Visit note: start-up selling automation to small job shops

They want a free-standing robot cell that loads and unloads a CNC machining centre. The first five must be working at customers within months, then 40 a year. Spares and software must stay theirs, so we build the arm too.

**Work**
- The cell's right-hand short end stands at the machine's door. The arm must bring its tool flange to a vice 500 mm past that end, 250 mm in front of the cell's centreline and 1,200 mm up.
- Door depths differ: the arm's distance from the machine must adjust over 150 mm in all after the cell is placed, and it must still reach.
- 16 kg for gripper and part together, centred 80 mm ahead of the flange. Flange to ISO 9409-1-50-4-M6.
- Table to door in 2 s; repeatability ±0.1 mm.
- Table for blanks: at least 550 x 750 mm, 750 to 1,000 mm high, carrying 1,000 N. Their stop pins are 8 mm, on a 50 mm grid. Below it, storage for 300 N of jaws and gauges, reached from the front.

**Place**
- Floor area 1,600 x 1,150 mm; fittings may overhang by 250 mm.
- It must pass a 2.2 m door, lifted 100 mm on a pallet truck. Mass 400 kg.
- 230 V, 16 A plug, 3,300 W. Air at 6 bar.
- Coolant mist and chips, two shifts.
- Operators walk up to the front without opening a gate, and the arm must stop for them. Rear and left border on gangways and need guards to ISO 13857.

**Money and making**
- Cost aim: 30,000 euros a cell. Tooling: 3,000 euros in all, so no injection moulds or casting patterns.
- The maker is a machining and sheet-metal shop. Its lathe takes nothing over 300 mm across, and two fitters do the assembly.

# The design

**What the vice position asks of the arm**

I put the table on the left and the arm on the right, its waist axis 300 mm from the machine's end. Shifted fully back, the axis is 450 mm from that end. The vice is then 950 mm away and 250 mm to the side: √(950² + 250²) = 982 mm, with the waist turned 165° from the table. The shoulder stands 1,225 mm up, nearly level with the vice. A shoulder offset of 105, an upper arm of 400, a forearm of 500 and 70 to the flange reach 1,045 mm within the joint limits.

With 16 kg centred 80 mm ahead of the flange:

- Pitch and roll: 16 x 9.81 x 0.15 = 24 N m.
- Elbow, forearm level: 16 x 9.81 x 0.65 = 102 N m, plus about 26 for the forearm and wrist.

**Keeping the big drives off the arm**

The usual layout has a motor and reducer at each joint. The shoulder then holds 16 x 9.81 x 1.02 = 160 N m of load, some 80 of arm and 22 for an elbow drive of about 6 kg: 260 N m. A size 40 strain wave reducer gives about 177, so the next size up would be needed.

Instead both drives sit in the turret. A lever of 220 on the shoulder axis, a rear link of 400 and the forearm's tail of 220 make a parallelogram with the upper arm. The forearm's moment goes through the rear link to the elbow drive. The shoulder only lifts: (16 + 12) x 9.81 x 0.40 = 110 N m, plus about 10 for the upper arm. The price is twelve milled links and levers, and many pivots.

The shoulder's reducer turns a crank of 70. A pull rod, a rocker and two couplers carry its motion to the upper arm's tail, gearing down by at least 1.3. The elbow's crank of 190 lifts the lever through two bent couplers.

**Two motor sizes for six axes**

Waist, shoulder and elbow have 85 x 23 frameless motors of 2.3 N m and size 40 reducers at 100:1; the waist's are hollow. The wrist axes share a 50 x 14 motor of 0.5 N m and size 20 reducers. Shoulder and elbow add a 30:40 belt.

| Axis | Needed, N m | Rated / peak, N m |
|---|---|---|
| Waist | acceleration only | 160 / 390 |
| Shoulder | 120 | 230 / 490 |
| Elbow | 128 | 160 / 350 |
| Roll, pitch | 24 | 28 / 57 |
| Flange | centred load | 14 / 39 |

At 70 % efficiency the shoulder motor puts 2.3 x 100 x 40/30 x 0.7 = 215 N m on its crank, so the reducer sets the rating. At full reach the waist turns about 16 x 1.1² + 12 x 0.8² = 27 kg m². Its peak torque brings that to 180°/s in 0.22 s, so 165° takes about 1.1 s.

The pull rod carries an estimated 7.3 kN at peak. It has needle bearings of 11 kN static rating in its own plane. The rocker's 3205 bearings take 14.3 kN against 7.6. Every motor has a brake and a multi-turn encoder. If the belt of shoulder, elbow or pitch tears, nothing holds that axis, and the encoder on its motor doesn't notice: these brakes must move to the reducers' input shafts, each with a second encoder to trip it, under deeper covers.

**Plates and bar, because castings are out**

Forty sets a year and the tooling limit rule out cast arms. Cheeks, links, arm plates and the forearm and pitch housings are milled from 6061, mostly as flat plates worked from both sides. Link pins and shafts are turned from C45.

The base and the 380 mm turntable are too wide for the lathe. Each is milled with both its pilots finished in one set-up and cut to a gauge, so reducer and slewing ring share a centre.

The two drive covers are 420 mm long, large for powder printing. One shape serves both sides, so a single vacuum-forming tool makes 80 a year in ABS; the walls have 3° of draft. Ducts, motor caps and wrist covers are printed in PA12, where curved passages cost nothing extra.

**A cabinet that carries the arm and keeps mist out**

The frame is welded from steel tube and bent sheet corners, with an 8 mm deck. Welding distorts it, so the seats of the two guide rails are milled afterwards. The arm's plate runs on four carriages, travels 180 mm and is locked by a hand clamp.

Off a bare deck, drips would run to the floor, where operators can slip. So a rim 12 mm high is welded along its edges. On the right the carriages slide on only 3 mm above the deck; a 10 mm bar closes that edge afterwards, on four screws. It is bedded in sealant, which also fills the 2 mm gap between each of its ends and the rim. Near the front right corner a pipe leads the coolant down through the cabinet into a flat can, 60 mm high, that comes in the box. The feet are set for a fall of 3 mm towards the pipe, and all screws through the deck go in with sealant.

The controls stand below. Floor, deck and a frame in each opening are welded tight, the panels seal with a lip, and a fan blows in filtered air.

The table is an 18 mm aluminium plate on three walls. Over the 413 mm gap, a strip 300 mm wide sags about 0.15 mm under 1,000 N. The drawer runs between two of those walls.

**Two guarded sides, two open ones**

A full fence would need a gate at the front. I glaze only the rear and left, and one safety laser scanner on the front right corner watches the open sides. That corner has no post. The panes are 6 mm polycarbonate. The slots round them are 18 mm, under the 20 mm limit above which ISO 13857 asks for more than 120 mm to the danger.

**Cables that twist or wind**

Three motor cables and the arm's harness rise through a 36 mm guard tube in the waist's axis and twist there. A rigid conduit leads the harness past the linkage. Six lines pass the hollow roll motor and lie in a three-turn coil inside the forearm tube, which winds as the wrist rolls. The robot unplugs at one block in the cabinet.

**Order for two fitters**

Weld, mill and coat the cabinet, then fit rails, rim bar and table. Build the six motors on the bench. Build the waist upside down. Build the forearm, then the linkage between its inner cheeks; slide that onto the far cheek and close the near one. The shoulder and elbow motors, their belts and covers go on from outside and come off the same way, so a belt change leaves the linkage alone. The arm then goes onto its carriages; guards and controls follow. Each cable is drawn in before its cover goes on.

**Check against the brief**

- Reach: met, 1,045 mm against 982 with the arm shifted fully back and the flange facing outwards; facing straight down, it ends about 9 mm short there. A wedge of 20° straight towards the machine stays out of reach.
- Shift: met, 180 mm against 150. Over the 150 mm nearest the machine the arm also reaches facing straight down: √(920² + 250²) = 953 mm against 973.
- Payload: the drives' ratings cover it; stiffness and bearing life are to be tested. Pitch and roll have the least margin, so a longer gripper means a lighter part.
- Table to door: 1.1 s by calculation for the waist's turn alone; to be tested.
- Repeatability: to be tested. The many pivots are the risk.
- Tool flange: met, with four M6 on a 50 mm circle and a 31.5 mm pilot.
- Table: size and grid met, 630 x 865 mm against 550 x 750, at 868 within 750 to 1,000, with 8 mm holes at 50. Load met: 1,000 N bends the strip over the gap at 1,000 x 413 / 4 / 16,200 = 6 N/mm², under 25 at its holes, against a yield of 240. With the arm unshifted, blanks gripped from straight above must lie within about 960 mm of the waist's axis, and the table's left edge is 1,055 mm away. Farther ones need a slanted grip, still to be tried; the two left corners, less than 120 mm from the slots round the panes, must stay empty. Storage: met, 31 kg of load and some 7 of drawer on slides rated 45 kg.
- Floor: met, 1,400 x 1,000 mm on 1,600 x 1,150. The pendant holder overhangs by 190 mm and the scanner's lead by about 210, of 250 allowed.
- Door: met, 1,950 + 100 = 2,050 mm under 2,200. The frame clears the floor by 80 mm, so a usual truck's 85 mm forks need the feet screwed out first.
- Mass: missed, at an estimated 444 kg. The cabinet, first its 75 kg deck, must lose 44 kg and whatever the other changes add; its stiffness needs working out.
- Supply: 230 V and 6 bar met. The two power supplies can deliver 3,240 W, which with losses would pass 3,300 W. So the controller must hold the drives to 2,600 W together, which isn't programmed yet. With 240 W for the rest that makes 2,840 W, or 3,264 W and 14.2 of the 16 A from the plug at 87 % efficiency; to be tested.
- Mist and two shifts: sealing, cable life and belt life to be tested. The deck's rim and drain lead its drips into the can, which must be emptied. Against chips, the drain's 17 mm bore needs a strainer, not drawn so far.
- Guards: slots met; reaching over the 1,950 mm top missed. The elbow, 1,625 mm up, comes within 500 mm, which is too close, and the forearm raised by 60° lifts the flange to 1,625 + 570 x sin 60° = 2,119 mm. Both guards need a top section, screwed on once through the door, its height to be worked out from the standard for the highest point that gripper and part may reach. The arm's programmed zone must keep clear of the panes and 120 mm from the slots round them, with safety-rated monitoring that cuts the drives. The scanner's field must be set from a measured stopping time.
- Cost: not costed; parts and hours must be priced against 30,000 euros. Two motor sizes, plate parts and one forming tool serve it. Tooling: not costed; the forming tool needs a quote, against 3,000 euros.
- First five within months: not shown; ask for delivery times of reducers, motors and slewing rings.
- Spares and software: the arm is our own drawing with bought drives, but the rights to the controller's software must still be agreed.

Shoulder and elbow also limit each other: the forearm must stay between 60° up and 90° down, or 105° down once the shoulder is past 75°. No buffer stops them there: the controller must, and end stops for the lever are to be worked out before release. The waist's stop pin bends in a full-speed overrun and is then replaced.

**A torn belt and a low guard**

The model that follows lacks the moved brakes and their encoders, the lever's end stops, guard tops, zone monitoring and lighter cabinet. All hold up its release.

design.py (build123d, millimetres) builds the pieces and their assembly, and ends with product, the parts list, where each made piece names the folder of its shop programs. Its other words: bodies: what moves as one, the first standing still; joins: how the copies of a body hold; joints: a tree, each at 0 in the pose drawn; stops: copies that meet at the end of a range; loops: pins that close a linkage; couples: gears, screws, belts and cables; cables: drawn only; order: each copy with the way it comes from, and how far; show: about six seconds of the product at work; carries: the load of its use; yearly: how many are made in a year; spec: the ratings, loads, sizes and flows of such a product; drives: what moves each axis; tools: tool points with their payload. Part 1 of 6:

FILE: design.py
"""WEMAG an open machine-tending cell with a six-axis linkage robot."""

import functools
import math
from collections import defaultdict, namedtuple
from contextlib import contextmanager, nullcontext

from build123d import *


def polar(radius, angle):
    return Vector(radius * math.cos(math.radians(angle)), radius * math.sin(math.radians(angle)))


def heading(v):
    return math.degrees(math.atan2(v.Y, v.X))


def circle_of(pitch_d, count, start=0):
    return [polar(pitch_d / 2, start + 360 * k / count) for k in range(count)]


def meet(a, from_a, b, from_b, hand):
    """The pin that lies from_a off a and from_b off b, to the left (1) or right (-1) of the way from a to b."""
    span = (b - a).length
    return a + polar(from_a, heading(b - a) + hand * math.degrees(math.acos((from_a**2 + span**2 - from_b**2) / (2 * from_a * span))))


def grid(xs, ys):
    return [Vector(x, y) for x in xs for y in ys]


# ---------------------------------------------------------------- standard sizes
PITCH = {2.5: 0.45, 3: 0.5, 4: 0.7, 5: 0.8, 6: 1, 8: 1.25, 10: 1.5, 16: 2}
CLEAR = {2.5: 2.9, 3: 3.4, 4: 4.5, 5: 5.5, 6: 6.6, 8: 9, 10: 11, 16: 17.5}  # ISO 273, medium
CAP_HEAD = {2.5: (4.5, 2), 3: (5.5, 2.5), 4: (7, 3), 5: (8.5, 4), 6: (10, 5), 8: (13, 6), 10: (16, 8)}  # ISO 4762: head, key
BUTTON_HEAD = {3: (5.7, 2), 4: (7.6, 2.5), 5: (9.5, 3), 6: (10.5, 4)}  # ISO 7380: head, key
SUNK_KEY = {3: 2, 4: 2.5, 5: 3, 6: 4, 8: 5}  # ISO 10642
SUNK_HEAD = 2.24  # ISO 10642: head over thread diameter
COUNTERBORE = {3: 6.5, 4: 8, 5: 10, 6: 11, 8: 15, 10: 18}
SET_SCREW = {3: (5, 1.5), 4: (6, 2)}  # ISO 4026: the length used, key
BEARINGS = {"6002": (15, 32, 9), "6005": (25, 47, 12), "6200": (10, 30, 9), "6801": (12, 21, 5), "6804": (20, 32, 7), "6805": (25, 37, 7),
            "6809": (45, 58, 7), "6902": (15, 28, 7), "3902": (15, 28, 10), "3205": (25, 52, 20.6), "NA4903": (17, 30, 14)}  # bore, outside, width; all sealed
SEALS = {"Waist seal": (125, 140, 7), "Motor seal": (20, 30, 3), "Output seal": (18, 24, 3)}  # radial shaft seals: shaft, seat, width
LEAD_IN = 0.5
SLIP = 0.03  # play of a pilot, taken off the shaft
GLUE_GAP = 0.04
PRESS = 0.02  # interference of a pressed pin, and play of a bearing that floats
ALLOY_PRESS = 0.04  # interference of steel that works to and fro in aluminium
G6 = 0.015  # play of a pin or shaft that is pushed through bearings
H6 = 0.015  # play of a pilot that centres a gear: h6 in H7
H11 = 0.1  # a shaft runs so far under its seal's size
NIP = 0.2  # a clamped ring stands so far proud of its seat
CLINCH = {3: (4.2, 6.3, 1.5), 4: (5.4, 7.9, 2), 5: (6.4, 8.7, 2)}  # self-clinching nuts: hole, body, height
WIDE_SLIP = 0.1  # play of a wide pilot that centres no gear
DOWEL_SLIP = 0.03  # where a piece slides onto two or more round dowels, its holes take a stock reamer that is so much over their size
DIAMOND_PINS = {5: (10, 5, 5), 8: (14, 10, 8)}  # locating pins with a relieved head, by its diameter: length, the round shank's diameter and length
DIAMOND_PLAY, DIAMOND_LAND, DIAMOND_WIDTH = 0.04, 0.25, 0.75  # the head's play in its hole; each land, and the width over the relief, as parts of the diameter

# ---------------------------------------------------------------- cabinet
CELL_L, CELL_W, CELL_H = 1400, 1000, 1950
CORNER_CUT, CORNER_FLAT, RAIL_W = 90, 45, 40
CORNER = CORNER_CUT + CORNER_FLAT
FOOT_INSET = 70
FRAME_BOTTOM, FRAME_TOP, DECK_TOP = 80, 595, 600
TOP_RAIL_H, BOTTOM_RAIL_H = 80, 40
TUBE_WALL, POST_WALL, END_PLATE_T, DECK_T, FLOOR_T = 3, 3, 10, 8, 2
DECK_LAP = 0.25  # the deck's edges rest on the top rails' rounded corners
SILL = FRAME_BOTTOM + BOTTOM_RAIL_H
FLOOR_TOP = FRAME_BOTTOM + END_PLATE_T  # level with the foot plates, and welded tight all round
LONG_SPAN, SHORT_SPAN = CELL_L - 2 * CORNER, CELL_W - 2 * CORNER
CROSS_MEMBER_X = (-400, 40, 520)
POST_BOLTS = [polar(5, 45) + polar(way * 35, 135) for way in (1, -1)]
POST_CABLE_D, SCANNER_CABLE_D = 25, 12
POST_INSERT, SWITCH_INSERT = (POST_CABLE_D, 8, 1.2), (POST_CABLE_D, 8, 0.8)  # sealing inserts: hole, length, rib
LIGHT_LEADS, SWITCH_LEADS = [(Vector(-4, 7), 3), (Vector(3, 7), 3)], [(Vector(4, -4), 9), (Vector(-5, -5), 6)]  # up the posts: place and diameter
FOOT_PAD_D, FOOT_STEM, FOOT_NUT = 100, 16, (16, 24, 14.8)
PANEL_T, PANEL_FLANGE, PANEL_GAP = 1.5, 18, 4
PANEL_H = FRAME_TOP - TOP_RAIL_H - SILL - PANEL_GAP
PANEL_STUD_IN, PANEL_STUD_FROM_END, PANEL_STUDS = 11, 100, 4
PANEL_STOP_T, PANEL_HOOK, PANEL_LIFT = 6, 3, 3.4  # each stop hooks through the panel's top flange, so that an unlocked panel stands until it is lifted
LOCK_Z, LOCK_TAB_W, LOCK_TAB_T = 480, 40, 8
# A frame is welded tight into each opening, and a lip on the panel seals against it; gaps, pegs, hooks and lock lie outside the lip, and drain to the front
SEAL_FRAME_IN, SEAL_FRAME_T, SEAL_FRAME_W, SEAL_FRAME_HEAD = PANEL_FLANGE + 1, 2, 25, 70
PANEL_SEAL_IN, PANEL_SEAL_T, PANEL_SEAL_FOOT, PANEL_SEAL_LEAN, PANEL_SEAL_SQUEEZE = 5, 2, 10, 8, 0.4  # in from the frame's window, and the lip as it sits
GLAND_Z, AIR_INLET_Z, MACHINE_SOCKET_Z, PENDANT_GLAND_Z = 190, 250, 310, 440  # on the rear left corner
PANEL_EARTH_FROM_END, PANEL_EARTH_Z = 65, 300
FAN_SIZE, FAN_T, FAN_SCREWS = 120, 25, grid((-52.5, 52.5), (-52.5, 52.5))  # it blows filtered air in, and so keeps mist out
RIM_T, RIM_H = 3, 12  # keeps drips on the deck
RIM_BAR, RIM_BAR_L, RIM_BAR_X, RIM_SCREW_Y = 10, 720, 654, (-340, -115, 115, 340)  # the rim's right side, fitted once the carriages are on
DRAIN_AT, DRAIN_END = Vector(560, -440), 70  # the pipe ends over a flat can
DRAIN_PIPE = (17, 20, DECK_TOP - 1 - DRAIN_END)  # bore, outside, length

# ---------------------------------------------------------------- guard
COLLAR_T, COLLAR_PROUD, POST_CAP_T, POST_BACK_T = 10, 2, 3, 2
POST_BOTTOM = FRAME_TOP + COLLAR_T + END_PLATE_T
POST_L = CELL_H - POST_CAP_T - POST_BOTTOM
HEADER_H, HEADER_LIP, HEADER_T, LUG_T, LUG_H = 250, 25, 2, 3, 48
HEADER_BOTTOM = CELL_H - HEADER_H
LIP_HOLE_D, LIP_HOLE_IN, LIP_HOLE_ROW, LIP_HOLE_FROM_END = 5.5, 15, range(-150, 151, 25), 65
LUG_SCREW_Z = (HEADER_BOTTOM + 37, CELL_H - 37)
PANE_IN, PANE_T, PANE_GAP = 22, 6, 18  # the slots round a pane are too narrow for a hand (ISO 13857)
PANE_BOTTOM = FRAME_TOP + PANE_GAP
CLAMP_SIZE, CLAMP_T, CLAMP_BASE = 45, 26, 12
CLAMP_Z = (905, 1405)
CLAMP_SCREW, CLAMP_PIN, CLAMP_PIN_D, CLAMP_FLOOR = Vector(7, 0, 14), Vector(35, 0, -14), 6, 7
CLAMP_PAD_T, CLAMP_SQUEEZE = 3, 0.5
CLAMP_JAW = PANE_T / 2 + CLAMP_PAD_T - CLAMP_SQUEEZE
PANE_HOLE_D = 8.2  # room for the pane to grow with warmth
LIGHT_Z, LIGHT_L, LIGHT_W, LIGHT_IN = 1825, 80, 16, 25
POST_SLOT_W, POST_SLOTS = 12, ((640, 875), (935, 1375), (1435, 1685))
PENDANT_W, PENDANT_H, PENDANT_T, PENDANT_LEAN, STOP_BUTTON_X = 320, 205, 30, 32, 115
PENDANT_HEEL = Vector(133, 914)  # its lower rear edge: out from the post, and above the floor
STRIP_W, STRIP_T, STRIP_BOTTOM, STRIP_TOP = 90, 4, 880, 1430
STRIP_SCREW_Z = (STRIP_BOTTOM + 15, 1200, STRIP_TOP - 20)
CRADLE_W, CRADLE_H, CRADLE_T, CRADLE_CHEEK_T, GUSSET_APART = PENDANT_W + 2, 190, 4, 3, 76
PENDANT_LEAD, PENDANT_LEAD_D, CRADLE_SLOT_W = Vector(-70, 140), 8, 24  # the lead leaves the pendant's back, and lifts out of the cradle through an open slot
HOOK_AT, HOOK_D, HOOK_OUT, HOOK_UP, HOOK_BEND, HANK_D, HANK_TURNS = Vector(130, 555), 8, 75, 45, 16, 340, 4  # the rest of its 6 m hangs on the cabinet's left side
SWITCH_Z, SWITCH_BOX, SWITCH_SCREWS = 1100, (80, 110, 60), grid((-25, 25), (-63, 63))  # on the rear left post
SCANNER_W, SCANNER_BOTTOM, SCANNER_BODY_H, SCANNER_H, SCANNER_OFF = 105, 492, 44, 90, 10
BRACKET_T, BRACKET_H, BRACKET_ARM, HOOD_T, HOOD_TOP = 3, 30, 100, 4, 589
BRACKET_Z, BRACKET_SCREW_X, HOOD_SCREW_Z, SCANNER_SCREW_OUT = 513, 30, 560, (45, 85)

# ---------------------------------------------------------------- table and drawer
TABLE_TOP, TABLE_T, WALL_T = 868, 18, 20
TABLE_X, TABLE_Y, TABLE_CORNER = (-655, -25), (-410, 455), 95
WALL_H = TABLE_TOP - TABLE_T - DECK_TOP
RIGHT_WALL_X, MIDDLE_WALL_X, LEFT_WALL_X = -35, -468, -642
LEFT_WALL_Y = (-310, 340)
WALL_SCREW_Y, LEFT_WALL_SCREW_Y = (-380, 20, 420), (-185, 35, 255)
PASSAGE_Y, PASSAGE_H = (-195, 230), 48
GRID_PITCH, GRID_D = 50, 8
GRID_X, GRID_Y = range(-615, -60, GRID_PITCH), range(-355, 400, GRID_PITCH)
DRAWER_X, DRAWER_Y, DRAWER_Z = (-420, -58), (-399, 160), (668, 830)
DRAWER_T, DRAWER_TRAVEL = 1.5, 400
FRONT_X, FRONT_Z, FRONT_T = (-422, -48), (664, 844), 3
HANDLE_Z, HANDLE_HOLES = 768, 180
RUNNER_Z, RUNNER_L, RUNNER_H, RUNNER_T, RUNNER_PACKER = 758, 550, 45, 13, 25
RUNNER_SCREWS, DRAWER_SCREWS = (40, 260, 480), (80, 440)
DRAWER_SWITCH_AT, DRAWER_SWITCH_SCREWS = Vector(-240, DRAWER_Y[1] + 6), grid((-15, 15), (18,))
DECK_GLAND_AT = DRAWER_SWITCH_AT + Vector(0, 64)

# ---------------------------------------------------------------- slide under the robot
ROBOT_X = 400
GUIDE_Y, GUIDE_X = 160, (-140, 640)
GUIDE_W, GUIDE_RAIL_H, GUIDE_H, GUIDE_PITCH, GUIDE_SUNK = 15, 12.5, 24, 60, 5.3  # low profile rail, size 15
GUIDE_SCREW_X = range(GUIDE_X[0] + GUIDE_PITCH // 2, GUIDE_X[1], GUIDE_PITCH)
CARRIAGE_X, CARRIAGE_L, CARRIAGE_W, CARRIAGE_HOLES = (60, 555), 57, 34, 26
RAIL_CLAMP_X = 160
SLIDE_RANGE = (-150, 30)
SLIDE_STOPS = [Vector(x + travel + way * (CARRIAGE_L + CAP_HEAD[8][0]) / 2, GUIDE_Y + 14.5)
               for x, travel, way in zip(CARRIAGE_X, SLIDE_RANGE, (-1, 1))]
GUIDE_SEAT, GUIDE_SEAT_W = 1, 18  # both seats are milled in one clamping of the welded cabinet, and each rail is set against its seat's shoulder
GUIDE_FOOT = DECK_TOP - GUIDE_SEAT
PLATE_X, PLATE_W, PLATE_T = (-60, 585), 380, 20
ROBOT_FOOT = GUIDE_FOOT + GUIDE_H + PLATE_T
CABLE_SLOT_W, BRUSH_H, BRUSH_BORDER = 40, 18, 15  # the robot's cables pass a raised brush entry, which the robot's plate roofs
BRUSH_SCREWS = grid([ROBOT_X + travel for travel in SLIDE_RANGE], (-29, 29))

# ---------------------------------------------------------------- drives, all
# Strain wave reducers, open at the back, where a motor or an input cover is piloted; top: how far the wave generator reaches from the output's face.
Reducer = namedtuple("Reducer", "d length nose pilot bolt_circle bolt bolts output_d output_circle output_bolt output_count output_start bore top set_screw")
BIG_REDUCER = Reducer(126, 48, 4, 104, 114, 5, 8, 96, 70, 8, 6, 0, 30, 40, 4)  # size 40
WAIST_REDUCER = BIG_REDUCER._replace(d=SEALS["Waist seal"][0], pilot=0, bolts=12, output_circle=74, output_count=8, bore=46)  # size 40, hollow
SMALL_REDUCER = Reducer(70, 30, 6, 0, 62, 3, 6, 52, 42, 4, 8, 22.5, 21, 24, 3)  # size 20, hollow
OUTPUT_DOWELS = circle_of(SMALL_REDUCER.output_circle, 2, 90)
# Frameless motors; nose: from the front face to the shaft's shoulder and to its end; lead: where the winding's leads pass end shield, brake and encoder.
Motor = namedtuple("Motor", "size gear bolts flange_t spigot body_d length stator_d gap_d stack stack_at turns rotor_bore bearing shield_at shield_t "
                            "brake_d brake_t brake_circle brake_bolt shaft_bore nose_d nose flat lead lead_d")
BIG_MOTOR = Motor("Big", BIG_REDUCER, 6, 44, 0, 104, 58, 85, 54, 23, 17, 5.5, 30, "6002", 48, 5, 66, 16, 57, 4, 0, 12, (3, 15.5), 1, polar(37.5, 0), 7)  # 85 x 23
WAIST_MOTOR = BIG_MOTOR._replace(size="Waist", gear=WAIST_REDUCER, bolts=WAIST_REDUCER.bolts, spigot=2, gap_d=62, rotor_bore=50, bearing="6809",
                                 brake_d=78, brake_circle=70, shaft_bore=40, nose_d=44, nose=(8, 27), flat=0.5)  # 85 x 23, hollow
SMALL_MOTOR = Motor("Small", SMALL_REDUCER, 6, 4, 2, 55, 38, 50, 35, 14, 10, 3, 24, "6804", 29, 2, 48, 13, 41, 2.5, 16, 19, (6, 24.5), 0.5, polar(21.5, 90), 4)  # 50 x 14
OUTPUT_SEAL_AT, SEAL_JOURNAL = 6, 5  # in the output of a hollow reducer, a seal runs on the end of the small motor's shaft
BEARING_LIP, WAVE_ROOM, WAVE_T, WAVE_SQUEEZE = 1.5, 1.5, 0.5, 0.2  # a motor's rear bearing floats against a wave washer
WAVE_FREE, WAVE_WASHERS = 2.5, {32: (3, 120), 58: (6, 250)}  # by bearing: waves, and N as fitted; they hold the shaft forward against the wave generator's thrust
SHIELD_SCREWS, RADIAL_SCREW_ANGLES, RADIAL_SCREW_Z, RADIAL_SUNK = circle_of(94, 4, 45), (0, 120, 240), 33.5, 0.25
RADIAL_RUN_OUT = 0.8  # under the small end shield's threads, so that their core holes stop short of the rear bearing's seat
SHIELD_CLAMPS, MOTOR_CAP_SCREWS = SHIELD_SCREWS[::2], SHIELD_SCREWS[1::2]  # two bear on the end shield itself, and two hold the plastic cap on it
ENCODER_T, ENCODER_HUB_T, ENCODER_SCREW_Z, SENSOR_PLUG = 7, 12.5, 9.75, polar(20.5, 120)
BOARD_T, SPACER_H, LOW_SPACER_H = 1.6, 7, 4
MOTOR_CAP_BORE, MOTOR_CAP_D, MOTOR_CAP_FLANGE, MOTOR_SOCKET = 81, 86, 3, (24, 12)
MOTOR_CAP_H, MOTOR_PORT_Z = {"Big": 34, "Waist": 44}, {"Big": 11.5, "Waist": 32}  # the waist's socket lies above its encoder, with room for the cores behind it
DRIVER_L, DRIVER_W = 96, 48
DRIVER_HOLES = grid((-44, 44), (-20, 20))
POWER_PLUG, CAN_PLUG, MOTOR_PLUG, ENCODER_PLUG = Vector(-19.5, 17.5), Vector(-32.5, 17.5), Vector(8, -17.3), Vector(-33, -19.5)
PLUG_RISE = 26.5  # from a board to where a lead has turned over its plug
INTERFACE_L, INTERFACE_W = 120, 80
INTERFACE_HOLES = grid((-55, 55), (-35, 35))
# HTD pulleys; only the motor's has flanges, so that the belt slides on from the side.
Pulley = namedtuple("Pulley", "pitch teeth width belt bore flat flanged")
MOTOR_PULLEY, REDUCER_PULLEY = Pulley(5, 30, 20, 15, 12, 1, True), Pulley(5, 40, 20, 15, 12, 1, False)
WRIST_MOTOR_PULLEY, WRIST_PULLEY = Pulley(3, 36, 9, 6, 19, 0.5, True), Pulley(3, 36, 9, 6, 10, 0.5, False)
PULLEY_RECESS, PULLEY_WASHER = (18, 7), (5.3, 15, 1.2)  # for the end screw that draws a big pulley against its shoulder
Idler = namedtuple("Idler", "d hub_d throw screw screw_l post_d post_l aside")
BIG_IDLER, SMALL_IDLER = Idler(40, 25, 4, 8, 75, 20, 47, 27), Idler(20, 14, 2, 4, 35, 10, 19.5, 4.5)  # they take up belts of 620 and 474
# The input of a belt-driven reducer: its shaft runs in a bearing in the input cover, and in a second one in the output's bore.
Stage = namedtuple("Stage", "motor pinion wheel idler cover_t bearing tail_bearing spigot_l generator_bore")
BIG_STAGE = Stage(BIG_MOTOR, MOTOR_PULLEY, REDUCER_PULLEY, BIG_IDLER, 2, "6902", "6200", 4, 15)
SMALL_STAGE = Stage(SMALL_MOTOR, WRIST_MOTOR_PULLEY, WRIST_PULLEY, SMALL_IDLER, 1.5, "6801", "6801", 3, 14)
PULLEYS = {MOTOR_PULLEY: "Motor pulley", REDUCER_PULLEY: "Reducer pulley", WRIST_MOTOR_PULLEY: "Wrist motor pulley", WRIST_PULLEY: "Wrist pulley"}
GENERATORS = {**{stage.motor.size: (stage.motor.gear, stage.generator_bore, stage.wheel.flat) for stage in (BIG_STAGE, SMALL_STAGE)},
              **{name: (motor.gear, motor.nose_d, motor.flat) for name, motor in (("Waist", WAIST_MOTOR), ("Roll", SMALL_MOTOR), ("Flange", SMALL_MOTOR))}}
PULLEY_GAP, END_FLOAT, REDUCTION, FLANGE_REDUCTION, PAYLOAD = 1, 0.2, 100, 50, 16
# Shoulder and elbow together keep the forearm between 60 degrees up and 90 down (105 from 75 of the shoulder on), or links meet; each range is given with the other at 0
RANGES = {"waist": [-170, 170], "shoulder": [-15, 85], "elbow": [-60, 50], "roll": [-170, 170], "pitch": [-118, 118], "flange": [-300, 300]}
# Buffers end an overrun: at 171 degrees of the waist, at -17 and 85.3 of the shoulder (7 degrees of its crank before dead centre), at -61.5 and 52 of the elbow.
CRANK_STOPS, ELBOW_STOPS = (172.5, 341), (-61.5, 52)  # headings of the shoulder's crank; angles of the elbow
STOP_SCREW, STOP_SLEEVE, STOP_PAD = 10, (26, 12), (17.8, 8)  # a screw's head in a polyurethane sleeve, or against a pad
DRAWN_IN = {"shoulder": -15, "elbow": -40}  # so the arm swings past the rear pane and post
# The linkages gear down by 1.3 to 7 (shoulder) and 0.6 to 1.8 (elbow); their ratings are those in mid travel
RATINGS = {"waist": (160, 390, 180), "shoulder": (230, 490, 90), "elbow": (160, 350, 120),
           "roll": (28, 57, 300), "pitch": (28, 57, 300), "flange": (14, 39, 400)}  # N m rated and peak, degrees a second

# ---------------------------------------------------------------- base and waist
BASE_D, BASE_FLANGE_D, BASE_FLANGE_T, BASE_H, BASE_WALL, BASE_FLOOR = 356, 370, 5, 49, 5, 6
BASE_FOOT, BASE_FLAT, TYPE_PLATE, TYPE_PLATE_Z = 320, 175.5, (56, 30, 1), 29  # the square foot whose corners stand out of the flange; the flat on the rear, and its plate
BASE_PAD_T, PEDESTAL_D = 8, (132, 184)
BASE_BOSS_D, BASE_BOSS_H, BASE_BOSSES = 24, 24, circle_of(340, 8, 22.5)
BASE_DOWEL, BASE_PIN = grid((0,), (-125, 125))  # a round dowel locates the base on its plate, and a diamond pin clocks it
BASE_PIN_SEAT = DIAMOND_PINS[8][2] + 0.5  # blind, so that the base shuts the pin's wider shank in
WAIST_GUARD, WAIST_GUARD_AT = (36, 38, 150), 3  # keeps the cables, which twist in the waist's axis, off the motor's shaft: bore, outside, length
WAIST_INSERT = (42, 8, 1.2)  # shuts the guard's top against drips
# The stop is a soft steel pin in a ring of holes; a second one narrows the range. It takes the loaded arm's 113 J by bending 22 degrees, at 19 kN, and is then renewed
WAIST_STOP_R, WAIST_STOP_W, WAIST_STOP_STEP, STOP_PIN, STOP_PIN_SLEEVE_D = 156, 36, 15, (18, 48), 28
WAIST_STOP_HOLES = circle_of(2 * WAIST_STOP_R, 360 // WAIST_STOP_STEP, -90)
STOP_LUG_R, STOP_LUG_T, STOP_LUG_TOOTH, STOP_LUG_ANGLES = (115, 140), 12, 20, (-17, -6, 6, 17)
STOP_ACCESS, STOP_ACCESS_D = polar(WAIST_STOP_R, 45), 32  # through the turntable, to move a stop
SLEW_D, SLEW_H, SLEW_OFFSET = (150, 187, 225), 24, 1.4  # crossed-roller ring, the waist's only output bearing
SLEW_SPIGOT, SLEW_RECESS = 3, 2  # its pilots on the base and in the turntable, each cut in one clamping with the reducer's
SLEW_INNER_BOLTS, SLEW_OUTER_BOLTS = circle_of(165, 8, 22.5), circle_of(210, 8, 0)
TURNTABLE_D, TURNTABLE_T, TURNTABLE_GAP = 380, 14, 2
PEDESTAL_H = BASE_H + TURNTABLE_GAP + SLEW_RECESS - SLEW_H - SLEW_OFFSET
TURNTABLE_BOTTOM = ROBOT_FOOT + BASE_H + TURNTABLE_GAP
HUB_BOTTOM = TURNTABLE_BOTTOM + TURNTABLE_T
HUB_D, HUB_H, HUB_WING, HUB_RIM, HUB_FLOOR = 164, 103, 62, 16, 63
HUB_BORES = (WAIST_REDUCER.d + 2, WAIST_MOTOR.body_d + 0.4)  # clear of the drive, which the turntable pilots
HUB_CEILING = ROBOT_FOOT + BASE_PAD_T + WAIST_REDUCER.length + WAIST_MOTOR.flange_t - HUB_BOTTOM
HUB_BOLTS, HUB_DOWELS = grid((-36, 36), (-90, 90)), [Vector(-73, 0), Vector(73, 0)]
CHEEK_BOLTS, CHEEK_DOWELS = grid((-49, 49), (727, 761, 795)), grid((-25, 25), (744, 780))
DUCT_X, DUCT_LEG, DUCT_W, DUCT_Z, DUCT_WALL = (30, 174), 18, 86, (820, 846), 2.5
DUCT_RIB_Y, DUCT_RIB, DUCT_LEDGE = (-41, -20, 20, 41), (4, 2), 3
DUCT_PORT_X, DUCT_PORT_H, DUCT_SCREWS = (76, 100), 18, grid((164,), (-51, 51))
HYBRID_D, HARNESS_D, BUNDLE = 12.5, 14, 10.5  # the motors' cables and the arm's harness, and how far they lie off the waist's axis
WAIST_CABLES = dict(zip(("arm", "elbow", "waist", "shoulder"), zip(circle_of(2 * BUNDLE, 4), (HARNESS_D, HYBRID_D, HYBRID_D, HYBRID_D))))

# ---------------------------------------------------------------- arm: side view, from the shoulder axis, +x to the rear
SHOULDER_OFFSET, SHOULDER_Z = 105, 1225
UPPER_ARM, FOREARM, FLANGE_OUT, LEVER = 400, 500, 70, 220
SHOULDER = Vector(0, 0)
ELBOW = Vector(0, UPPER_ARM)
LINK_FOOT, LINK_HEAD = Vector(LEVER, 0), Vector(LEVER, UPPER_ARM)
TAIL_PIN = polar(240, -16.5)
COVER_SPAN, COVER_LEAN = 220, 16
LOWER_AXIS = Vector(53, -325)
UPPER_AXIS = LOWER_AXIS + polar(COVER_SPAN, 90 + COVER_LEAN)
ROCKER_AXIS = Vector(-95, -165)
ROCKER_NOSE, NOSE_R = ROCKER_AXIS + polar(128, 195.5), 20
COUPLER, ROCKER_ARM = 313, 308
ROCKER_PIN = meet(ROCKER_AXIS, ROCKER_ARM, TAIL_PIN, COUPLER, -1)
SHOULDER_CRANK, PULL_ROD = 70, 255
SHOULDER_CRANK_PIN = meet(LOWER_AXIS, SHOULDER_CRANK, ROCKER_NOSE, PULL_ROD, 1)
ELBOW_CRANK, BENT_COUPLER = 190, 215
ELBOW_CRANK_PIN = meet(UPPER_AXIS, ELBOW_CRANK, LINK_FOOT, BENT_COUPLER, -1)
WAIST_AXIS = Vector(SHOULDER_OFFSET, -SHOULDER_Z)  # on the floor

# Layers across the arm, from its middle plane: inner face, outer face.
ELBOW_CRANK_T = 14
BENT_Y, LEVER_Y, FORK_Y, ARM_Y, COUPLER_Y = (8.5, 19), (20, 31), (32, 43), (46, 60), (62, 74)
INNER_CHEEK_Y, CHEEK_Y, COVER_FACE_Y = (76, 88), (108, 128), 200
NOSE_BOSS_Y, ROD_Y, CRANK_Y = 38, (64, 77), (81, 106.5)
CHEEK_BOTTOM, CHEEK_KNEE, CHEEK_R = 717, 820, 102
FRAME_BOLTS = [UPPER_AXIS + polar(75, a) for a in (15, 60, 130, 170, 245)]
FRAME_DOWELS = [UPPER_AXIS + polar(75, a) for a in (38, 190)]
SHOULDER_CLOCK, ELBOW_CLOCK = COVER_LEAN - 50, COVER_LEAN - 30  # where the motors' sockets point
PLUG_BAY_W, PLUG_WINDOW, PLUG_WINDOW_W = 72, (66, 104), 60  # room for fingers round the shoulder motor's plug, and a plugged window to it under the cover
COVER_R, COVER_EDGE, COVER_DRAFT, COVER_BLEND = 100, 18, 3, 8
COVER_T, COVER_GAP = 2.6, 0.5  # drawn from sheet of 4, and trimmed clear of the cheek
COVER_WASHER = (4, 8, 1)
COVER_VENTS, COVER_VENT_D = grid((215,), (-20, 20)), 3.5
COVER_SCREW_H, COVER_SCREW_X, COVER_POST, COVER_POST_L = 42, (30, 190), 15, 50
COVER_POST_Y = COVER_R - (COVER_T + COVER_POST / 2) / math.cos(math.radians(COVER_DRAFT))

PIN_D, PIN_HEAD_D, PIN_HEAD_T, PIN_SPACER, PIN_SHORT, PIN_BOLT = 15, 19, 2, 3.5, 5.5, 8
PIVOT_SUNK, PIN_RIM_D, SHAFT_WASHER = 2.5, 26, (10.5, 30, 2.5)
SHAFT_D, SHAFT_COLLAR_Y, SHAFT_SPACER_D, SHAFT_SPACER = 25, 21, 30, 18
ROCKER_BEARING = "3205"  # the near one takes nine tenths of the pull rod's force: 7.6 kN at the peak, against a static rating of 14.3
ROCKER_HUB_D, ROCKER_JOURNAL, ROCKER_BOLTS, ROCKER_DOWEL = 56, 18, circle_of(44, 5, 0), polar(21, 36)
# The pull rod's needle bearings lie in its own plane, on pins that are pressed 20 deep into crank and rocker; at the peak it carries 7.3 kN
ROD_BEARING, ROD_R, ROD_PIN_GRIP, ROD_PIN_HEAD, ROD_CAP = "NA4903", 21, 20, (21, 2), (28, 2.5, 3)
CRANK_EYE_R, CRANK_STOP_R = 17, 80
DRIVE_SHAFT_D, DRIVE_FLANGE_D, DRIVE_FLANGE_T, DRIVE_PILOT_D = 54, 92, 12, 20
DRIVE_BOLTS, DRIVE_DOWELS = circle_of(38, 4, 45), circle_of(38, 4, 0)  # M8, and hardened dowels of 10 that carry the elbow's torque
ELBOW_STOP_R, ELBOW_STOP_ANGLE, ELBOW_TRACK = 34, 55, (18, 9)  # a screw's head on each side of the forearm runs in a track in the arm's plate
WEB_Z, WEB_HALF = (110, 250), 28
WEB_BOLTS = grid((-17, 17), (WEB_Z[0] + 11, WEB_Z[1] - 11))
WEB_DOWELS = grid((0,), (WEB_Z[0] + 9, WEB_Z[1] - 9))
HARNESS_LOOP_Z, HARNESS_LOOP_Y, HARNESS_LOOP_H = (165, 215), 17, 24  # on the web's front; the harness slides in them
# A rigid conduit leads the harness along the middle plane, under the elbow's crank and in front of the rocker's shaft, to the shoulder
CONDUIT_BORE, CONDUIT_D, CONDUIT_BEND, CONDUIT_SOCKET_L = 18, 23, 3 * HARNESS_D, 14
CONDUIT_LOW, CONDUIT_FRONT, CONDUIT_HIGH, CONDUIT_MOUTH = -343, -146, -112, Vector(-WEB_HALF - HARNESS_LOOP_H, -64)
CONDUIT_CORNERS = [Vector(CONDUIT_FRONT, CONDUIT_LOW), Vector(CONDUIT_FRONT, CONDUIT_HIGH), Vector(CONDUIT_MOUTH.X, CONDUIT_HIGH), CONDUIT_MOUTH]
CONDUIT_POST, CONDUIT_POST_D, CONDUIT_FOOT_T, CONDUIT_SCREWS = Vector(-74, -107), 16, 5, [Vector(-78, -82), Vector(-68, -124)]  # on the far inner cheek
LEVER_TIE = Vector(120, 8)
LINK_R, LINK_WEB, LINK_SEAM = 21, 8, 193

# ---------------------------------------------------------------- forearm and wrist: along the forearm from the elbow, +x to the rear
FOREARM_HALF, FOREARM_HALF_H, TAIL_R, TAIL_STEP_ANGLE = 43, 42, 36, 30
FOREARM_HOLES = [Vector(72, -28), Vector(101, -28), Vector(168, 6), Vector(185, 27)]  # M4, for a hose's clips
BAY_X, BAY_HALF, BAY_FLOOR, LID_T, LID_BORDER = (0, 194), 28, -34, 2, 9
LID_SCREWS = grid((40, 100, 165), (-33, 33))
ROLL_FACE, ROLL_DRIVER_X, BAY_CABLE_X = -50, 142, 70
GLAND_ELBOW = (32, 16)  # the harness' gland looks forward under the forearm: its reach and its drop
AIR_OUTLET_X, AIR_ELBOW = 16, Vector(14, 0, -5)
TUBE_D, TUBE_BORE, TUBE_FLOOR, TUBE_SPIGOT = 74, 54, 20, (57, 3)
ROLL_RING, ROLL_WASHER_T = (50, 64, 80, 13), 3  # crossed-roller ring, the roll's only output bearing: bore, race, outside, width; both its rings are nipped
ROLL_CAP_SIZE, ROLL_CAP_T, ROLL_RING_PILOT = (89, 90), 5, 2  # a steel cup backs the outer ring, whose last 2 mm centre it in the forearm's nose
ROLL_CAP_SCREWS = [p for angle in (37, 53) for p in circle_of(92, 4, angle)]
FOREARM_NOSE = ROLL_FACE - ROLL_WASHER_T - ROLL_RING_PILOT
GUARD_D, GUARD_WALL, GUARD_L = 15, 0.5, 125  # keeps the wrist's lines off the roll motor's shaft; it stands still with the forearm
GUARD_BUSH_FOOT, GUARD_BUSH_H, GUARD_END, GUARD_BEARING = 5, 16, 12.5, (17, 10)  # its rear end is glued in a bush, and the tube turns on its front end
TUBE_BOLTS = [polar(32, a) for a in (30, 150, 210, 330)]
WRIST_L, WRIST_R, WRIST_Y, WRIST_BODY_L = 300, 47, (36, 48), 190  # the wrist's sizes count from the pitch axis
TUBE_L = FOREARM - WRIST_L + ROLL_FACE - ROLL_WASHER_T
WRIST_HUMP, WRIST_PORT_D, WRIST_FRONT_T = 4, 10, 27
WRIST_BOLTS, WRIST_DOWELS = grid((125, 270), (-35, 35)), [Vector(120, 0), Vector(285, 38)]
PITCH_MOTOR_X, PITCH_LIP, WRIST_WINDOW_X = 180, 5, 252
WRIST_DRIVER_X, WRIST_BAY_X, WRIST_BAY_HALF, WRIST_BAY_DEPTH = (74, 176), (22, 228), 26, 5
WRIST_COVER_R, WRIST_COVER_H, WRIST_COVER_EDGE, WRIST_COVER_T = 46, 32, 12, 2
GASKET_W, GASKET_T, GASKET_ROOM, GASKET_LIP, GASKET_RIM = 4, 1, 0.8, 1, 3.5  # under the cover's rim
WRIST_COVER_SPAN, WRIST_COVER_SCREWS = 253, grid((55, 230), (-36, 36))
HEAD_HALF, HEAD_X, HEAD_WALL, HEAD_FRONT_T = 35, (-26, 44), 6, 12
HEAD_HOOD_X, HEAD_HOOD_HALF, HEAD_HOOD_TOP, HEAD_HOOD_WALL, ZERO_PIN = (-42, 85), 22, 55, 2.5, (-8, 5, 8)  # the pin: place, diameter, height
HEAD_HOOD_SCREWS = grid((HEAD_X[0] + HEAD_FRONT_T / 2,), (-16, 16))
HEAD_BOLTS = [polar(SMALL_REDUCER.output_circle / 2, a) for a in (67.5, 112.5, 247.5, 292.5)]
HEAD_PIN = OUTPUT_DOWELS[0]  # the spigot centres the pitch housing on its reducer, and one diamond pin clocks it
HEAD_LID_SCREWS, TRUNNION_BORE, TRUNNION_BEARING = grid((-30.5, 30.5), (-30.5, 30.5)), 20, "6805"
TRUNNION_INSERT = (TRUNNION_BORE, 4, 0.6)
TRUNNION_LEADS = [(Vector(0, 3), 4), (Vector(0, -3), 2.5)]  # the flange motor's and its encoder's: place and diameter
TOOL_D, TOOL_CIRCLE, TOOL_PILOT, TOOL_RECESS, TOOL_T = 63, 50, 31.5, 6.5, 10  # ISO 9409-1-50-4-M6
TOOL_CLOCK = 45  # of the reducer's dowel holes, which lie between the tool's holes
TOOL_PIN = polar(SMALL_REDUCER.output_circle / 2, 90 + TOOL_CLOCK)  # the spigot centres the tool flange on its reducer, and one diamond pin clocks it

# ---------------------------------------------------------------- controls on the cabinet's floor, all
Unit = namedtuple("Unit", "size places grams bought")
UNITS = {
    "Circuit breaker": Unit((50, 80, 80), [(-480, 330)], 260, "circuit breaker 2-pole 16 A 230 V with earth terminal"),
    "Mains filter": Unit((110, 55, 45), [(-320, 350)], 400, "mains filter 250 V 16 A"),
    "Drive supply": Unit((280, 180, 65), [(-400, 130)], 3000, "power supply 230 V to 48 V 3000 W, with built-in fan"),
    "Logic supply": Unit((200, 100, 40), [(-100, 350)], 800, "power supply 230 V to 24 V 240 W"),
    "Contactor": Unit((70, 70, 90), [(-130, 20), (-130, 130)], 600, "two-pole safety contactor 80 A DC with mirror contacts, coil 24 V"),
    "Precharge unit": Unit((90, 50, 60), [(-130, 240)], 300, "precharge and discharge unit 48 V 80 A"),
    "Arm terminal": Unit((60, 50, 60), [(20, -20)], 150, "fused terminal block: three ways of 48 V 10 A slow, two of 24 V 1 A, CAN and 0 V passed through"),
    "Robot sockets": Unit((140, 60, 50), [(240, -70)], 550, "socket block with cable clamps: three hybrid motor sockets 30 A, one for the arm's power, signals and air"),
    "Servo drive": Unit((50, 130, 170), [(60, 150), (160, 150), (260, 150)], 900, "servo drive 48 V 25 A, 70 A peak, with STO and brake output"),
    "Braking resistor": Unit((160, 40, 25), [(200, 350)], 350, "braking resistor 2 ohm 200 W with chopper"),
    "Control computer": Unit((210, 140, 70), [(-380, -200)], 2000, "robot control computer 24 V 40 W"),
    "Safety controller": Unit((70, 110, 110), [(-130, -200)], 450, "safety controller 24 V 5 W, two-channel, PL d, with delayed outputs"),
    "IO module": Unit((160, 70, 60), [(-380, -20)], 300, "fieldbus module 24 V, 16 inputs, 16 outputs of 0.5 A"),
    "Valve block": Unit((100, 60, 70), [(480, 160)], 450, "valve block 24 V 2 W, 6 bar: a 5/3 valve with closed centre and a 3/2 valve, for 4 mm tube"),
    "Inlet filter": Unit((210, 180, 40), [(430, -200)], 280, "filter mat G3 in a gasketed clip frame 210 x 180, with a hood for a fan of 120"),
    "Outlet filter": Unit((210, 150, 20), [(-380, -365)], 170, "filter mat G3 in a gasketed clip frame 210 x 150"),
    "Air unit": Unit((120, 60, 170), [(480, 300)], 900, "air service unit G1/4 6 bar with filter, regulator, pressure switch and dump valve 24 V 2 W"),
}
PLUG_D, PLUG_L, PLUG_OFF, EARTH_STUD_H = 50, 110, 110, 14
UNIT_EAR, INTERFACE_AT, EARTH_AT, WIRE_Z = 8, Vector(100, -200), Vector(-560, 250), 330
INTERFACE_SOCKETS = [Vector(x, y) for y in (30, -30) for x in range(-40, 41, 20)]


# ================================================================ sketches and features
UP, DOWN, LEFT, RIGHT, FRONT, BACK = (Vector(v) for v in ((0, 0, 1), (0, 0, -1), (-1, 0, 0), (1, 0, 0), (0, -1, 0), (0, 1, 0)))


def wrapped(*circles):
    """The outline that runs anticlockwise round circles (centre, radius); a negative radius is a hollow."""
    circles = [(Vector(c), r) for c, r in circles]
    pairs = list(zip(circles, circles[1:] + circles[:1]))
    normals = [heading(b - a) - math.degrees(math.acos((ra - rb) / (b - a).length)) for (a, ra), (b, rb) in pairs]
    edges = []
    for k, ((a, ra), (b, rb)) in enumerate(pairs):
        come, go = normals[k - 1], normals[k]
        sweep = (go - come) % 360 if ra > 0 else -((come - go) % 360)
        edges.append(Edge.make_three_point_arc(a + polar(ra, come), a + polar(ra, come + sweep / 2), a + polar(ra, go)))
        edges.append(Edge.make_line(a + polar(ra, go), b + polar(rb, go)))
    return Face(Wire(edges))


def polygon(*corners):
    """The outline through corners (x, y), or (x, y, radius) where it is rounded."""
    points, ends, edges = [Vector(c[0], c[1]) for c in corners], [], []
    for k, (p, corner) in enumerate(zip(points, corners)):
        back, on = (points[k - 1] - p).normalized(), (points[(k + 1) % len(points)] - p).normalized()
        radius, half = corner[2] if len(corner) > 2 else 0, math.radians(back.get_angle(on)) / 2
        ends.append((p + back * radius / math.tan(half), p + (back + on).normalized() * (radius / math.sin(half) - radius), p + on * radius / math.tan(half)))
    for (a, middle, b), following in zip(ends, ends[1:] + ends[:1]):
        if (a - b).length > 1e-6:
            edges.append(Edge.make_three_point_arc(a, middle, b))
        if (b - following[0]).length > 1e-6:
            edges.append(Edge.make_line(b, following[0]))
    return Face(Wire(edges))


def oblong(xs, ys, radius=0):
    return polygon((xs[0], ys[0], radius), (xs[1], ys[0], radius), (xs[1], ys[1], radius), (xs[0], ys[1], radius))


def disc(d, at=(0, 0)):
    return Face(Wire.make_circle(d / 2, Plane(Vector(at))))


def faces_of_sheet(points, t, radius):
    """The corners of both faces of a bent sheet that lies to the left of the points."""
    points = [Vector(p) for p in points]
    ways = [heading(b - a) for a, b in zip(points, points[1:])]
    right, left = [], []
    for p, come, go in zip(points, ways[:1] + ways, ways + ways[-1:]):
        turn = (go - come + 180) % 360 - 180
        q = p + polar(t / math.cos(math.radians(turn / 2)), come + turn / 2 + 90)
        right.append((p.X, p.Y, bool(turn) * (radius + t * (turn > 0))))
        left.append((q.X, q.Y, bool(turn) * (radius + t * (turn < 0))))
    return right, left


def folded(points, t):
    """The section of sheet that is bent with an inner radius of one thickness."""
    right, left = faces_of_sheet(points, t, t)
    return polygon(*right, *left[::-1])


def half_section(*corners):
    """Half the section of a round piece about z, through corners (diameter, z), or (diameter, z, chamfer)."""
    points, out = [Vector(c[0] / 2, 0, c[1]) for c in corners], []
    for k, (p, corner) in enumerate(zip(points, corners)):
        neighbours = (points[k - 1], points[(k + 1) % len(points)])
        out += [p + (q - p).normalized() * corner[2] for q in neighbours] if len(corner) > 2 else [p]
    return Face(Wire.make_polygon(out))


def boss(sketch, start, end, plane=Plane.XY, mode=Mode.ADD):
    """Extrudes a sketch from one height over its plane to another."""
    extrude(plane.offset(start) * sketch, end - start, dir=plane.z_dir, mode=mode)


def pocket(sketch, start, end, plane=Plane.XY):
    boss(sketch, start, end, plane, Mode.SUBTRACT)


def at(height, spots, plane=Plane.XY):
    return [plane.from_local_coords((*tuple(Vector(s))[:2], height)) for s in spots]


def holes(mouths, way, *steps):
    """Cuts holes along a way; the steps (diameter, depth) run from the mouth inward."""
    corners = [(0, steps[0][1]), *steps] + [(0, steps[-1][1])] * bool(steps[-1][0])
    tool = Solid.revolve(half_section(*corners), 360, Axis.Z)
    with Locations(*[Plane(mouth, z_dir=way) for mouth in mouths]):
        add(tool, mode=Mode.SUBTRACT)


def drilled(mouths, way, d, depth):
    holes(mouths, way, (d, 0), (d, depth))


def tapped(mouths, way, m, depth, run_out=None):
    """A blind thread, with its core hole deeper by run_out, or else by two pitches."""
    core, bottom = round(m - PITCH[m], 2), depth + (run_out or 2 * PITCH[m])
    holes(mouths, way, (m, 0), (m, depth), (core, depth), (core, bottom), (0, bottom + 0.3 * core))

def countersunk(mouths, way, m, depth):
    holes(mouths, way, (SUNK_HEAD * m, 0), (CLEAR[m], (SUNK_HEAD * m - CLEAR[m]) / 2), (CLEAR[m], depth))


def counterbored(mouths, way, m, sunk, depth):
    holes(mouths, way, (COUNTERBORE[m], 0), (COUNTERBORE[m], sunk), (CLEAR[m], sunk), (CLEAR[m], depth))


def seat(mouths, way, d, depth, then=None):
    """An H7 bore with a lead-in; then: the diameter and depth of the hole behind its shoulder."""
    holes(mouths, way, (d + 2 * LEAD_IN, 0), (d, LEAD_IN), (d, depth), *([(then[0], depth), then] if then else []))


def dowel_holes(mouths, way, d, depth):
    """Blind and reamed, over a pilot hole that is a little deeper."""
    pilot = round(d) - 0.2
    holes(mouths, way, (d + 2 * LEAD_IN, 0), (d, LEAD_IN), (d, depth), (pilot, depth), (pilot, depth + 1), (0, depth + 1 + 0.3 * pilot))


def seat_d(bearing):
    """The N7 bore that grips a bearing's outer ring."""
    outside = BEARINGS[bearing][1]
    return outside - (0.02 if outside > 25 else 0.01)


def bearing_seat(mouths, way, bearing, depth, through):
    seat(mouths, way, seat_d(bearing), depth, (BEARINGS[bearing][1] - 4, through))


def pin_eye(mouths, way, depth):
    """The blind reamed eye of a pivot pin; its floor is countersunk from outside for the screw that draws the pin in."""
    countersunk(mouths, way, PIN_BOLT, depth)
    seat([Vector(mouth) + way * depth for mouth in mouths], -way, PIN_D, depth - PIN_SHORT + LEAD_IN)


def rod_eye(mouths, way, depth):
    """The reamed eye that a pull rod's pin is pressed into; the pin's head lies sunk at the mouth."""
    sunk = depth - ROD_PIN_GRIP
    drilled(mouths, way, ROD_PIN_HEAD[0] + 1, sunk)
    seat([Vector(mouth) + way * sunk for mouth in mouths], way, BEARINGS[ROD_BEARING][0], ROD_PIN_GRIP)


def flat_sided(d, flat):
    """The bore of a hub that slides on a shaft with a flat."""
    return disc(d + SLIP) - oblong(((d + SLIP) / 2 - flat, d), (-d, d))


def set_screw_r(d, flat, m):
    """From the axis to the outer end of a set screw that bears on a shaft's flat."""
    return d / 2 - flat + SET_SCREW[m][0]


def span(pair):
    return pair[1] - pair[0]


def middle(pair):
    return (pair[0] + pair[1]) / 2


def both(half):
    return (-half, half)


# ================================================================ standard parts
def make_cap_screw(m, length):
    head, key = CAP_HEAD[m]
    with BuildPart() as screw:
        revolve(half_section((0, -length), (m, -length, m / 10), (m, 0), (head, 0), (head, m, m / 10), (0, m)), Axis.Z)
        with BuildSketch(Plane.XY.offset(m)):
            RegularPolygon(key / 2, 6, major_radius=False)
        extrude(amount=-0.55 * m, mode=Mode.SUBTRACT)
    return screw.part


def make_sunk_screw(m, length):
    head = SUNK_HEAD * m
    with BuildPart() as screw:
        revolve(half_section((0, -length), (m, -length, m / 10), (m, (m - head) / 2), (head, 0), (0, 0)), Axis.Z)
        with BuildSketch():
            RegularPolygon(SUNK_KEY[m] / 2, 6, major_radius=False)
        extrude(amount=-0.44 * m, mode=Mode.SUBTRACT)
    return screw.part


def make_button_screw(m, length):
    head, key = BUTTON_HEAD[m]
    with BuildPart() as screw:
        revolve(half_section((0, -length), (m, -length, m / 10), (m, 0), (head, 0), (head, 0.08 * m), (0.85 * head, 0.3 * m),
                             (0.55 * head, 0.55 * m), (0, 0.55 * m)), Axis.Z)
        with BuildSketch(Plane.XY.offset(0.55 * m)):
            RegularPolygon(key / 2, 6, major_radius=False)
        extrude(amount=-0.33 * m, mode=Mode.SUBTRACT)
    return screw.part


def make_set_screw(m):
    length, key = SET_SCREW[m]
    with BuildPart() as screw:
        revolve(half_section((0, -length), (m, -length, 0.12 * m), (m, 0), (0, 0)), Axis.Z)
        with BuildSketch():
            RegularPolygon(key / 2, 6, major_radius=False)
        extrude(amount=-0.39 * length, mode=Mode.SUBTRACT)
    return screw.part


def make_dowel(d, length):
    with BuildPart() as pin:
        revolve(half_section((0, 0), (d, 0, d / 10), (d, length, d / 10), (0, length)), Axis.Z)
    return pin.part


def make_diamond_pin(d):
    """Its round shank stands on z = 0; its head bears on two lands, toward +x and -x, and so leaves the hole free along y."""
    (length, shank_d, shank), head = DIAMOND_PINS[d], d - DIAMOND_PLAY
    y, tip = DIAMOND_LAND * d / 2, DIAMOND_WIDTH * d / 2
    x = math.sqrt((head / 2) ** 2 - y**2)
    with BuildPart() as pin:
        revolve(half_section((0, 0), (shank_d + PRESS, 0, d / 10), (shank_d + PRESS, shank), (head, shank), (head, length, d / 10), (0, length)), Axis.Z)
        pocket(disc(3 * d) - polygon((d, 0), (x, y), (0, tip), (-x, y), (-d, 0), (-x, -y), (0, -tip), (x, -y)), shank, length)
    return pin.part


def make_nut(m, flats, height):
    with BuildPart() as nut:
        with BuildSketch():
            RegularPolygon(flats / 2, 6, major_radius=False)
            Circle(m / 2, mode=Mode.SUBTRACT)
        extrude(amount=height)
    return nut.part


def make_ring(bore, outside, height):
    with BuildPart() as ring:
        with BuildSketch():
            Circle(outside / 2)
            Circle(bore / 2, mode=Mode.SUBTRACT)
        extrude(amount=height)
    return ring.part


def make_clinch_nut(m):
    hole, body, height = CLINCH[m]
    with BuildPart() as nut:
        revolve(half_section((m, -0.9), (hole, -0.9), (hole, 0), (body, 0), (body, height), (m, height)), Axis.Z)
    return nut.part


def make_grommet(hole, length):
    """It is pushed in toward -z."""
    with BuildPart() as grommet:
        revolve(half_section((hole - 3, -length), (hole + 0.2, -length, 0.5), (hole + 0.2, 0), (hole + 4, 0), (hole + 4, 1.5, 0.5), (hole - 3, 1.5)), Axis.Z)
    return grommet.part


def make_blanking_plug(hole, length, flush=False):
    """It is pushed in toward -z."""
    head = [] if flush else [(hole + 3, 0), (hole + 3, 1.5, 0.5)]
    with BuildPart() as plug:
        revolve(half_section((0, -length), (hole + 0.2, -length, 0.5), (hole + 0.2, 0), *head, (0, 1.5 * bool(head))), Axis.Z)
    return plug.part


def make_shaft_seal(shaft, bore, width):
    """Its back lies on z = 0, and its lip looks toward the grease; the steel insert is left out"""
    depth = (bore - shaft) / 2
    with BuildPart() as seal:
        revolve(half_section((shaft + depth / 2, 0), (bore + 0.1, 0, 0.3), (bore + 0.1, width), (bore - depth / 2, width), (bore - depth / 2, width / 4),
                             (shaft + depth, width / 4), (shaft + depth / 2, 0.9 * width), (shaft - 0.5, 0.7 * width)), Axis.Z)
    return seal.part


def make_wave_washer(outside):
    """Bears on a bearing's outer ring, on z = 0; it is drawn as fitted, and its waves as one bow"""
    r, low, high = outside / 2 - 0.25, -WAVE_SQUEEZE, WAVE_ROOM - WAVE_T
    with BuildPart() as washer:
        with BuildSketch(Plane.XZ):
            with BuildLine():
                for z in (0, WAVE_T):
                    ThreePointArc((-r - 0.1, low + z), (0, high + z), (r + 0.1, low + z))
                for x in both(r + 0.1):
                    Line((x, low), (x, low + WAVE_T))
            make_face()
        extrude(amount=outside, both=True)
        boss(disc(2 * r) - disc(outside - 6), -1, WAVE_ROOM + 1, mode=Mode.INTERSECT)
    return washer.part


def race_d(bearing):
    """Where the two rings meet."""
    bore, outside, _ = BEARINGS[bearing]
    return bore + 0.32 * (outside - bore)


def balls(bearing, more=0):
    (bore, outside, width), d = BEARINGS[bearing], race_d(bearing) + more
    return [(d, 0.4 * width), (d - 0.1 * (outside - bore), 0.5 * width), (d, 0.6 * width)] * (bearing != ROD_BEARING)


def make_inner_ring(bearing):
    bore, _, width = BEARINGS[bearing]
    with BuildPart() as ring:
        revolve(half_section((bore, 0), (race_d(bearing), 0), *balls(bearing), (race_d(bearing), width), (bore, width)), Axis.Z)
    return ring.part


def make_outer_ring(bearing):
    (_, outside, width), bore = BEARINGS[bearing], race_d(bearing) + 0.2
    low, high = (0.5, width - 0.5) if bearing == ROD_BEARING else (0, width)
    with BuildPart() as ring:
        revolve(half_section((outside, high, 0.3), (outside, low, 0.3), (bore, low), *balls(bearing, 0.2), (bore, high)), Axis.Z)
    return ring.part


# ================================================================ cabinet
# A corner's pieces are drawn about the axis of its foot, for the corner at +x, +y.
OUT, SIDE, INNER = FOOT_INSET, FOOT_INSET - CORNER, FOOT_INSET - RAIL_W
CORNER_POINTS = [(INNER, SIDE), (OUT, SIDE), (OUT, OUT - CORNER_CUT), (OUT - CORNER_CUT, OUT), (SIDE, OUT), (SIDE, INNER)]
CUT_FACE = Plane(origin=(OUT - CORNER_CUT / 2, OUT - CORNER_CUT / 2, 0), x_dir=(-1, 1, 0), z_dir=(1, 1, 0))
RETURN_FACES = [Plane(origin=(OUT, SIDE, 0), x_dir=(1, 0, 0), z_dir=(0, -1, 0)), Plane(origin=(SIDE, OUT, 0), x_dir=(0, -1, 0), z_dir=(-1, 0, 0))]
CORNER_BOTTOM = FRAME_BOTTOM + END_PLATE_T
ACROSS = Plane.YZ  # sections of long pieces: y and z, extruded along x
UPRIGHT = Plane.XZ  # x and z, extruded toward -y


def corner_outline():
    return polygon(*[(x, y, 2 * POST_WALL * (0 < k < 5)) for k, (x, y) in enumerate(CORNER_POINTS)])


def deck_outline(lap=0):
    x, y, cut = CELL_L / 2 - RAIL_W + lap, CELL_W / 2 - RAIL_W + lap, CORNER - RAIL_W + 2 * lap
    return polygon((cut - x, -y), (x - cut, -y), (x, cut - y), (x, y - cut), (x - cut, y), (cut - x, y), (-x, y - cut), (-x, cut - y))


def panel_studs(length):
    row = length - 2 * PANEL_STUD_FROM_END
    return [Vector(row * (k / (PANEL_STUDS - 1) - 0.5), PANEL_STUD_IN) for k in range(PANEL_STUDS)]


def scanner_screws():
    return grid(both(BRACKET_SCREW_X), (BRACKET_Z, HOOD_SCREW_Z))


def make_rail(length, height, studs=False):
    """Rectangular tube along x, its outer face at y = 0."""
    with BuildPart() as rail:
        boss(oblong((0, RAIL_W), (0, height), 1.5 * TUBE_WALL), *both(length / 2), ACROSS)
        pocket(oblong((TUBE_WALL, RAIL_W - TUBE_WALL), (TUBE_WALL, height - TUBE_WALL), TUBE_WALL / 2), *both(length / 2), ACROSS)
        if studs:
            drilled(at(height, panel_studs(length)), DOWN, 3, TUBE_WALL)
        drilled([(0, RAIL_W - 10, 0)], UP, 6.6, TUBE_WALL)  # vent for welding
    return rail.part


def make_long_top_rail():
    return make_rail(LONG_SPAN, TOP_RAIL_H)


def make_short_top_rail():
    return make_rail(SHORT_SPAN, TOP_RAIL_H)


def make_long_bottom_rail():
    return make_rail(LONG_SPAN, BOTTOM_RAIL_H, studs=True)


def make_short_bottom_rail():
    return make_rail(SHORT_SPAN, BOTTOM_RAIL_H, studs=True)


def make_cross_member():
    return make_rail(CELL_W - 2 * RAIL_W, TOP_RAIL_H)


SUPPLY_FITTINGS = [("Cable gland", GLAND_Z, 16), ("Air inlet", AIR_INLET_Z, 16), ("Machine socket", MACHINE_SOCKET_Z, 20), ("Cable gland", PENDANT_GLAND_Z, 16)]


def make_corner(scanner=False, supply=False):
    with BuildPart() as corner:
        boss(folded(CORNER_POINTS, POST_WALL), 0, FRAME_TOP - END_PLATE_T - CORNER_BOTTOM)
        if scanner:
            drilled(at(0, [p - Vector(0, CORNER_BOTTOM) for p in scanner_screws()], CUT_FACE), -CUT_FACE.z_dir, CLINCH[5][0], POST_WALL)
            drilled(at(0, [(0, BRACKET_Z - CORNER_BOTTOM)], CUT_FACE), -CUT_FACE.z_dir, SCANNER_CABLE_D, POST_WALL)
        for _, z, thread in SUPPLY_FITTINGS * supply:
            drilled(at(0, [(0, z - CORNER_BOTTOM)], CUT_FACE), -CUT_FACE.z_dir, thread + 0.5, POST_WALL)
    return corner.part


def make_scanner_corner():
    return make_corner(scanner=True)


def make_supply_corner():
    return make_corner(supply=True)


def make_end_plate(centre_d, bolt_d=0):
    with BuildPart() as plate:
        boss(corner_outline(), 0, END_PLATE_T)
        drilled([(0, 0, 0)], UP, centre_d, END_PLATE_T)
        if bolt_d:
            drilled(POST_BOLTS, UP, bolt_d, END_PLATE_T)
    return plate.part


def make_foot_plate():
    return make_end_plate(CLEAR[FOOT_STEM])


def make_corner_top():
    return make_end_plate(POST_CABLE_D, CLEAR[10])


def make_post_foot():
    return make_end_plate(POST_CABLE_D, 10)


def wall_screws():
    return grid((MIDDLE_WALL_X, RIGHT_WALL_X), WALL_SCREW_Y) + grid((LEFT_WALL_X,), LEFT_WALL_SCREW_Y)


def deck_screws():
    """As in the table top, but the right wall has none in its passage."""
    return [p for p in wall_screws() if not (p.X == RIGHT_WALL_X and PASSAGE_Y[0] < p.Y < PASSAGE_Y[1])]


def cable_slot(more=0):
    return wrapped(*[((ROBOT_X + travel, 0), CABLE_SLOT_W / 2 + more) for travel in SLIDE_RANGE])
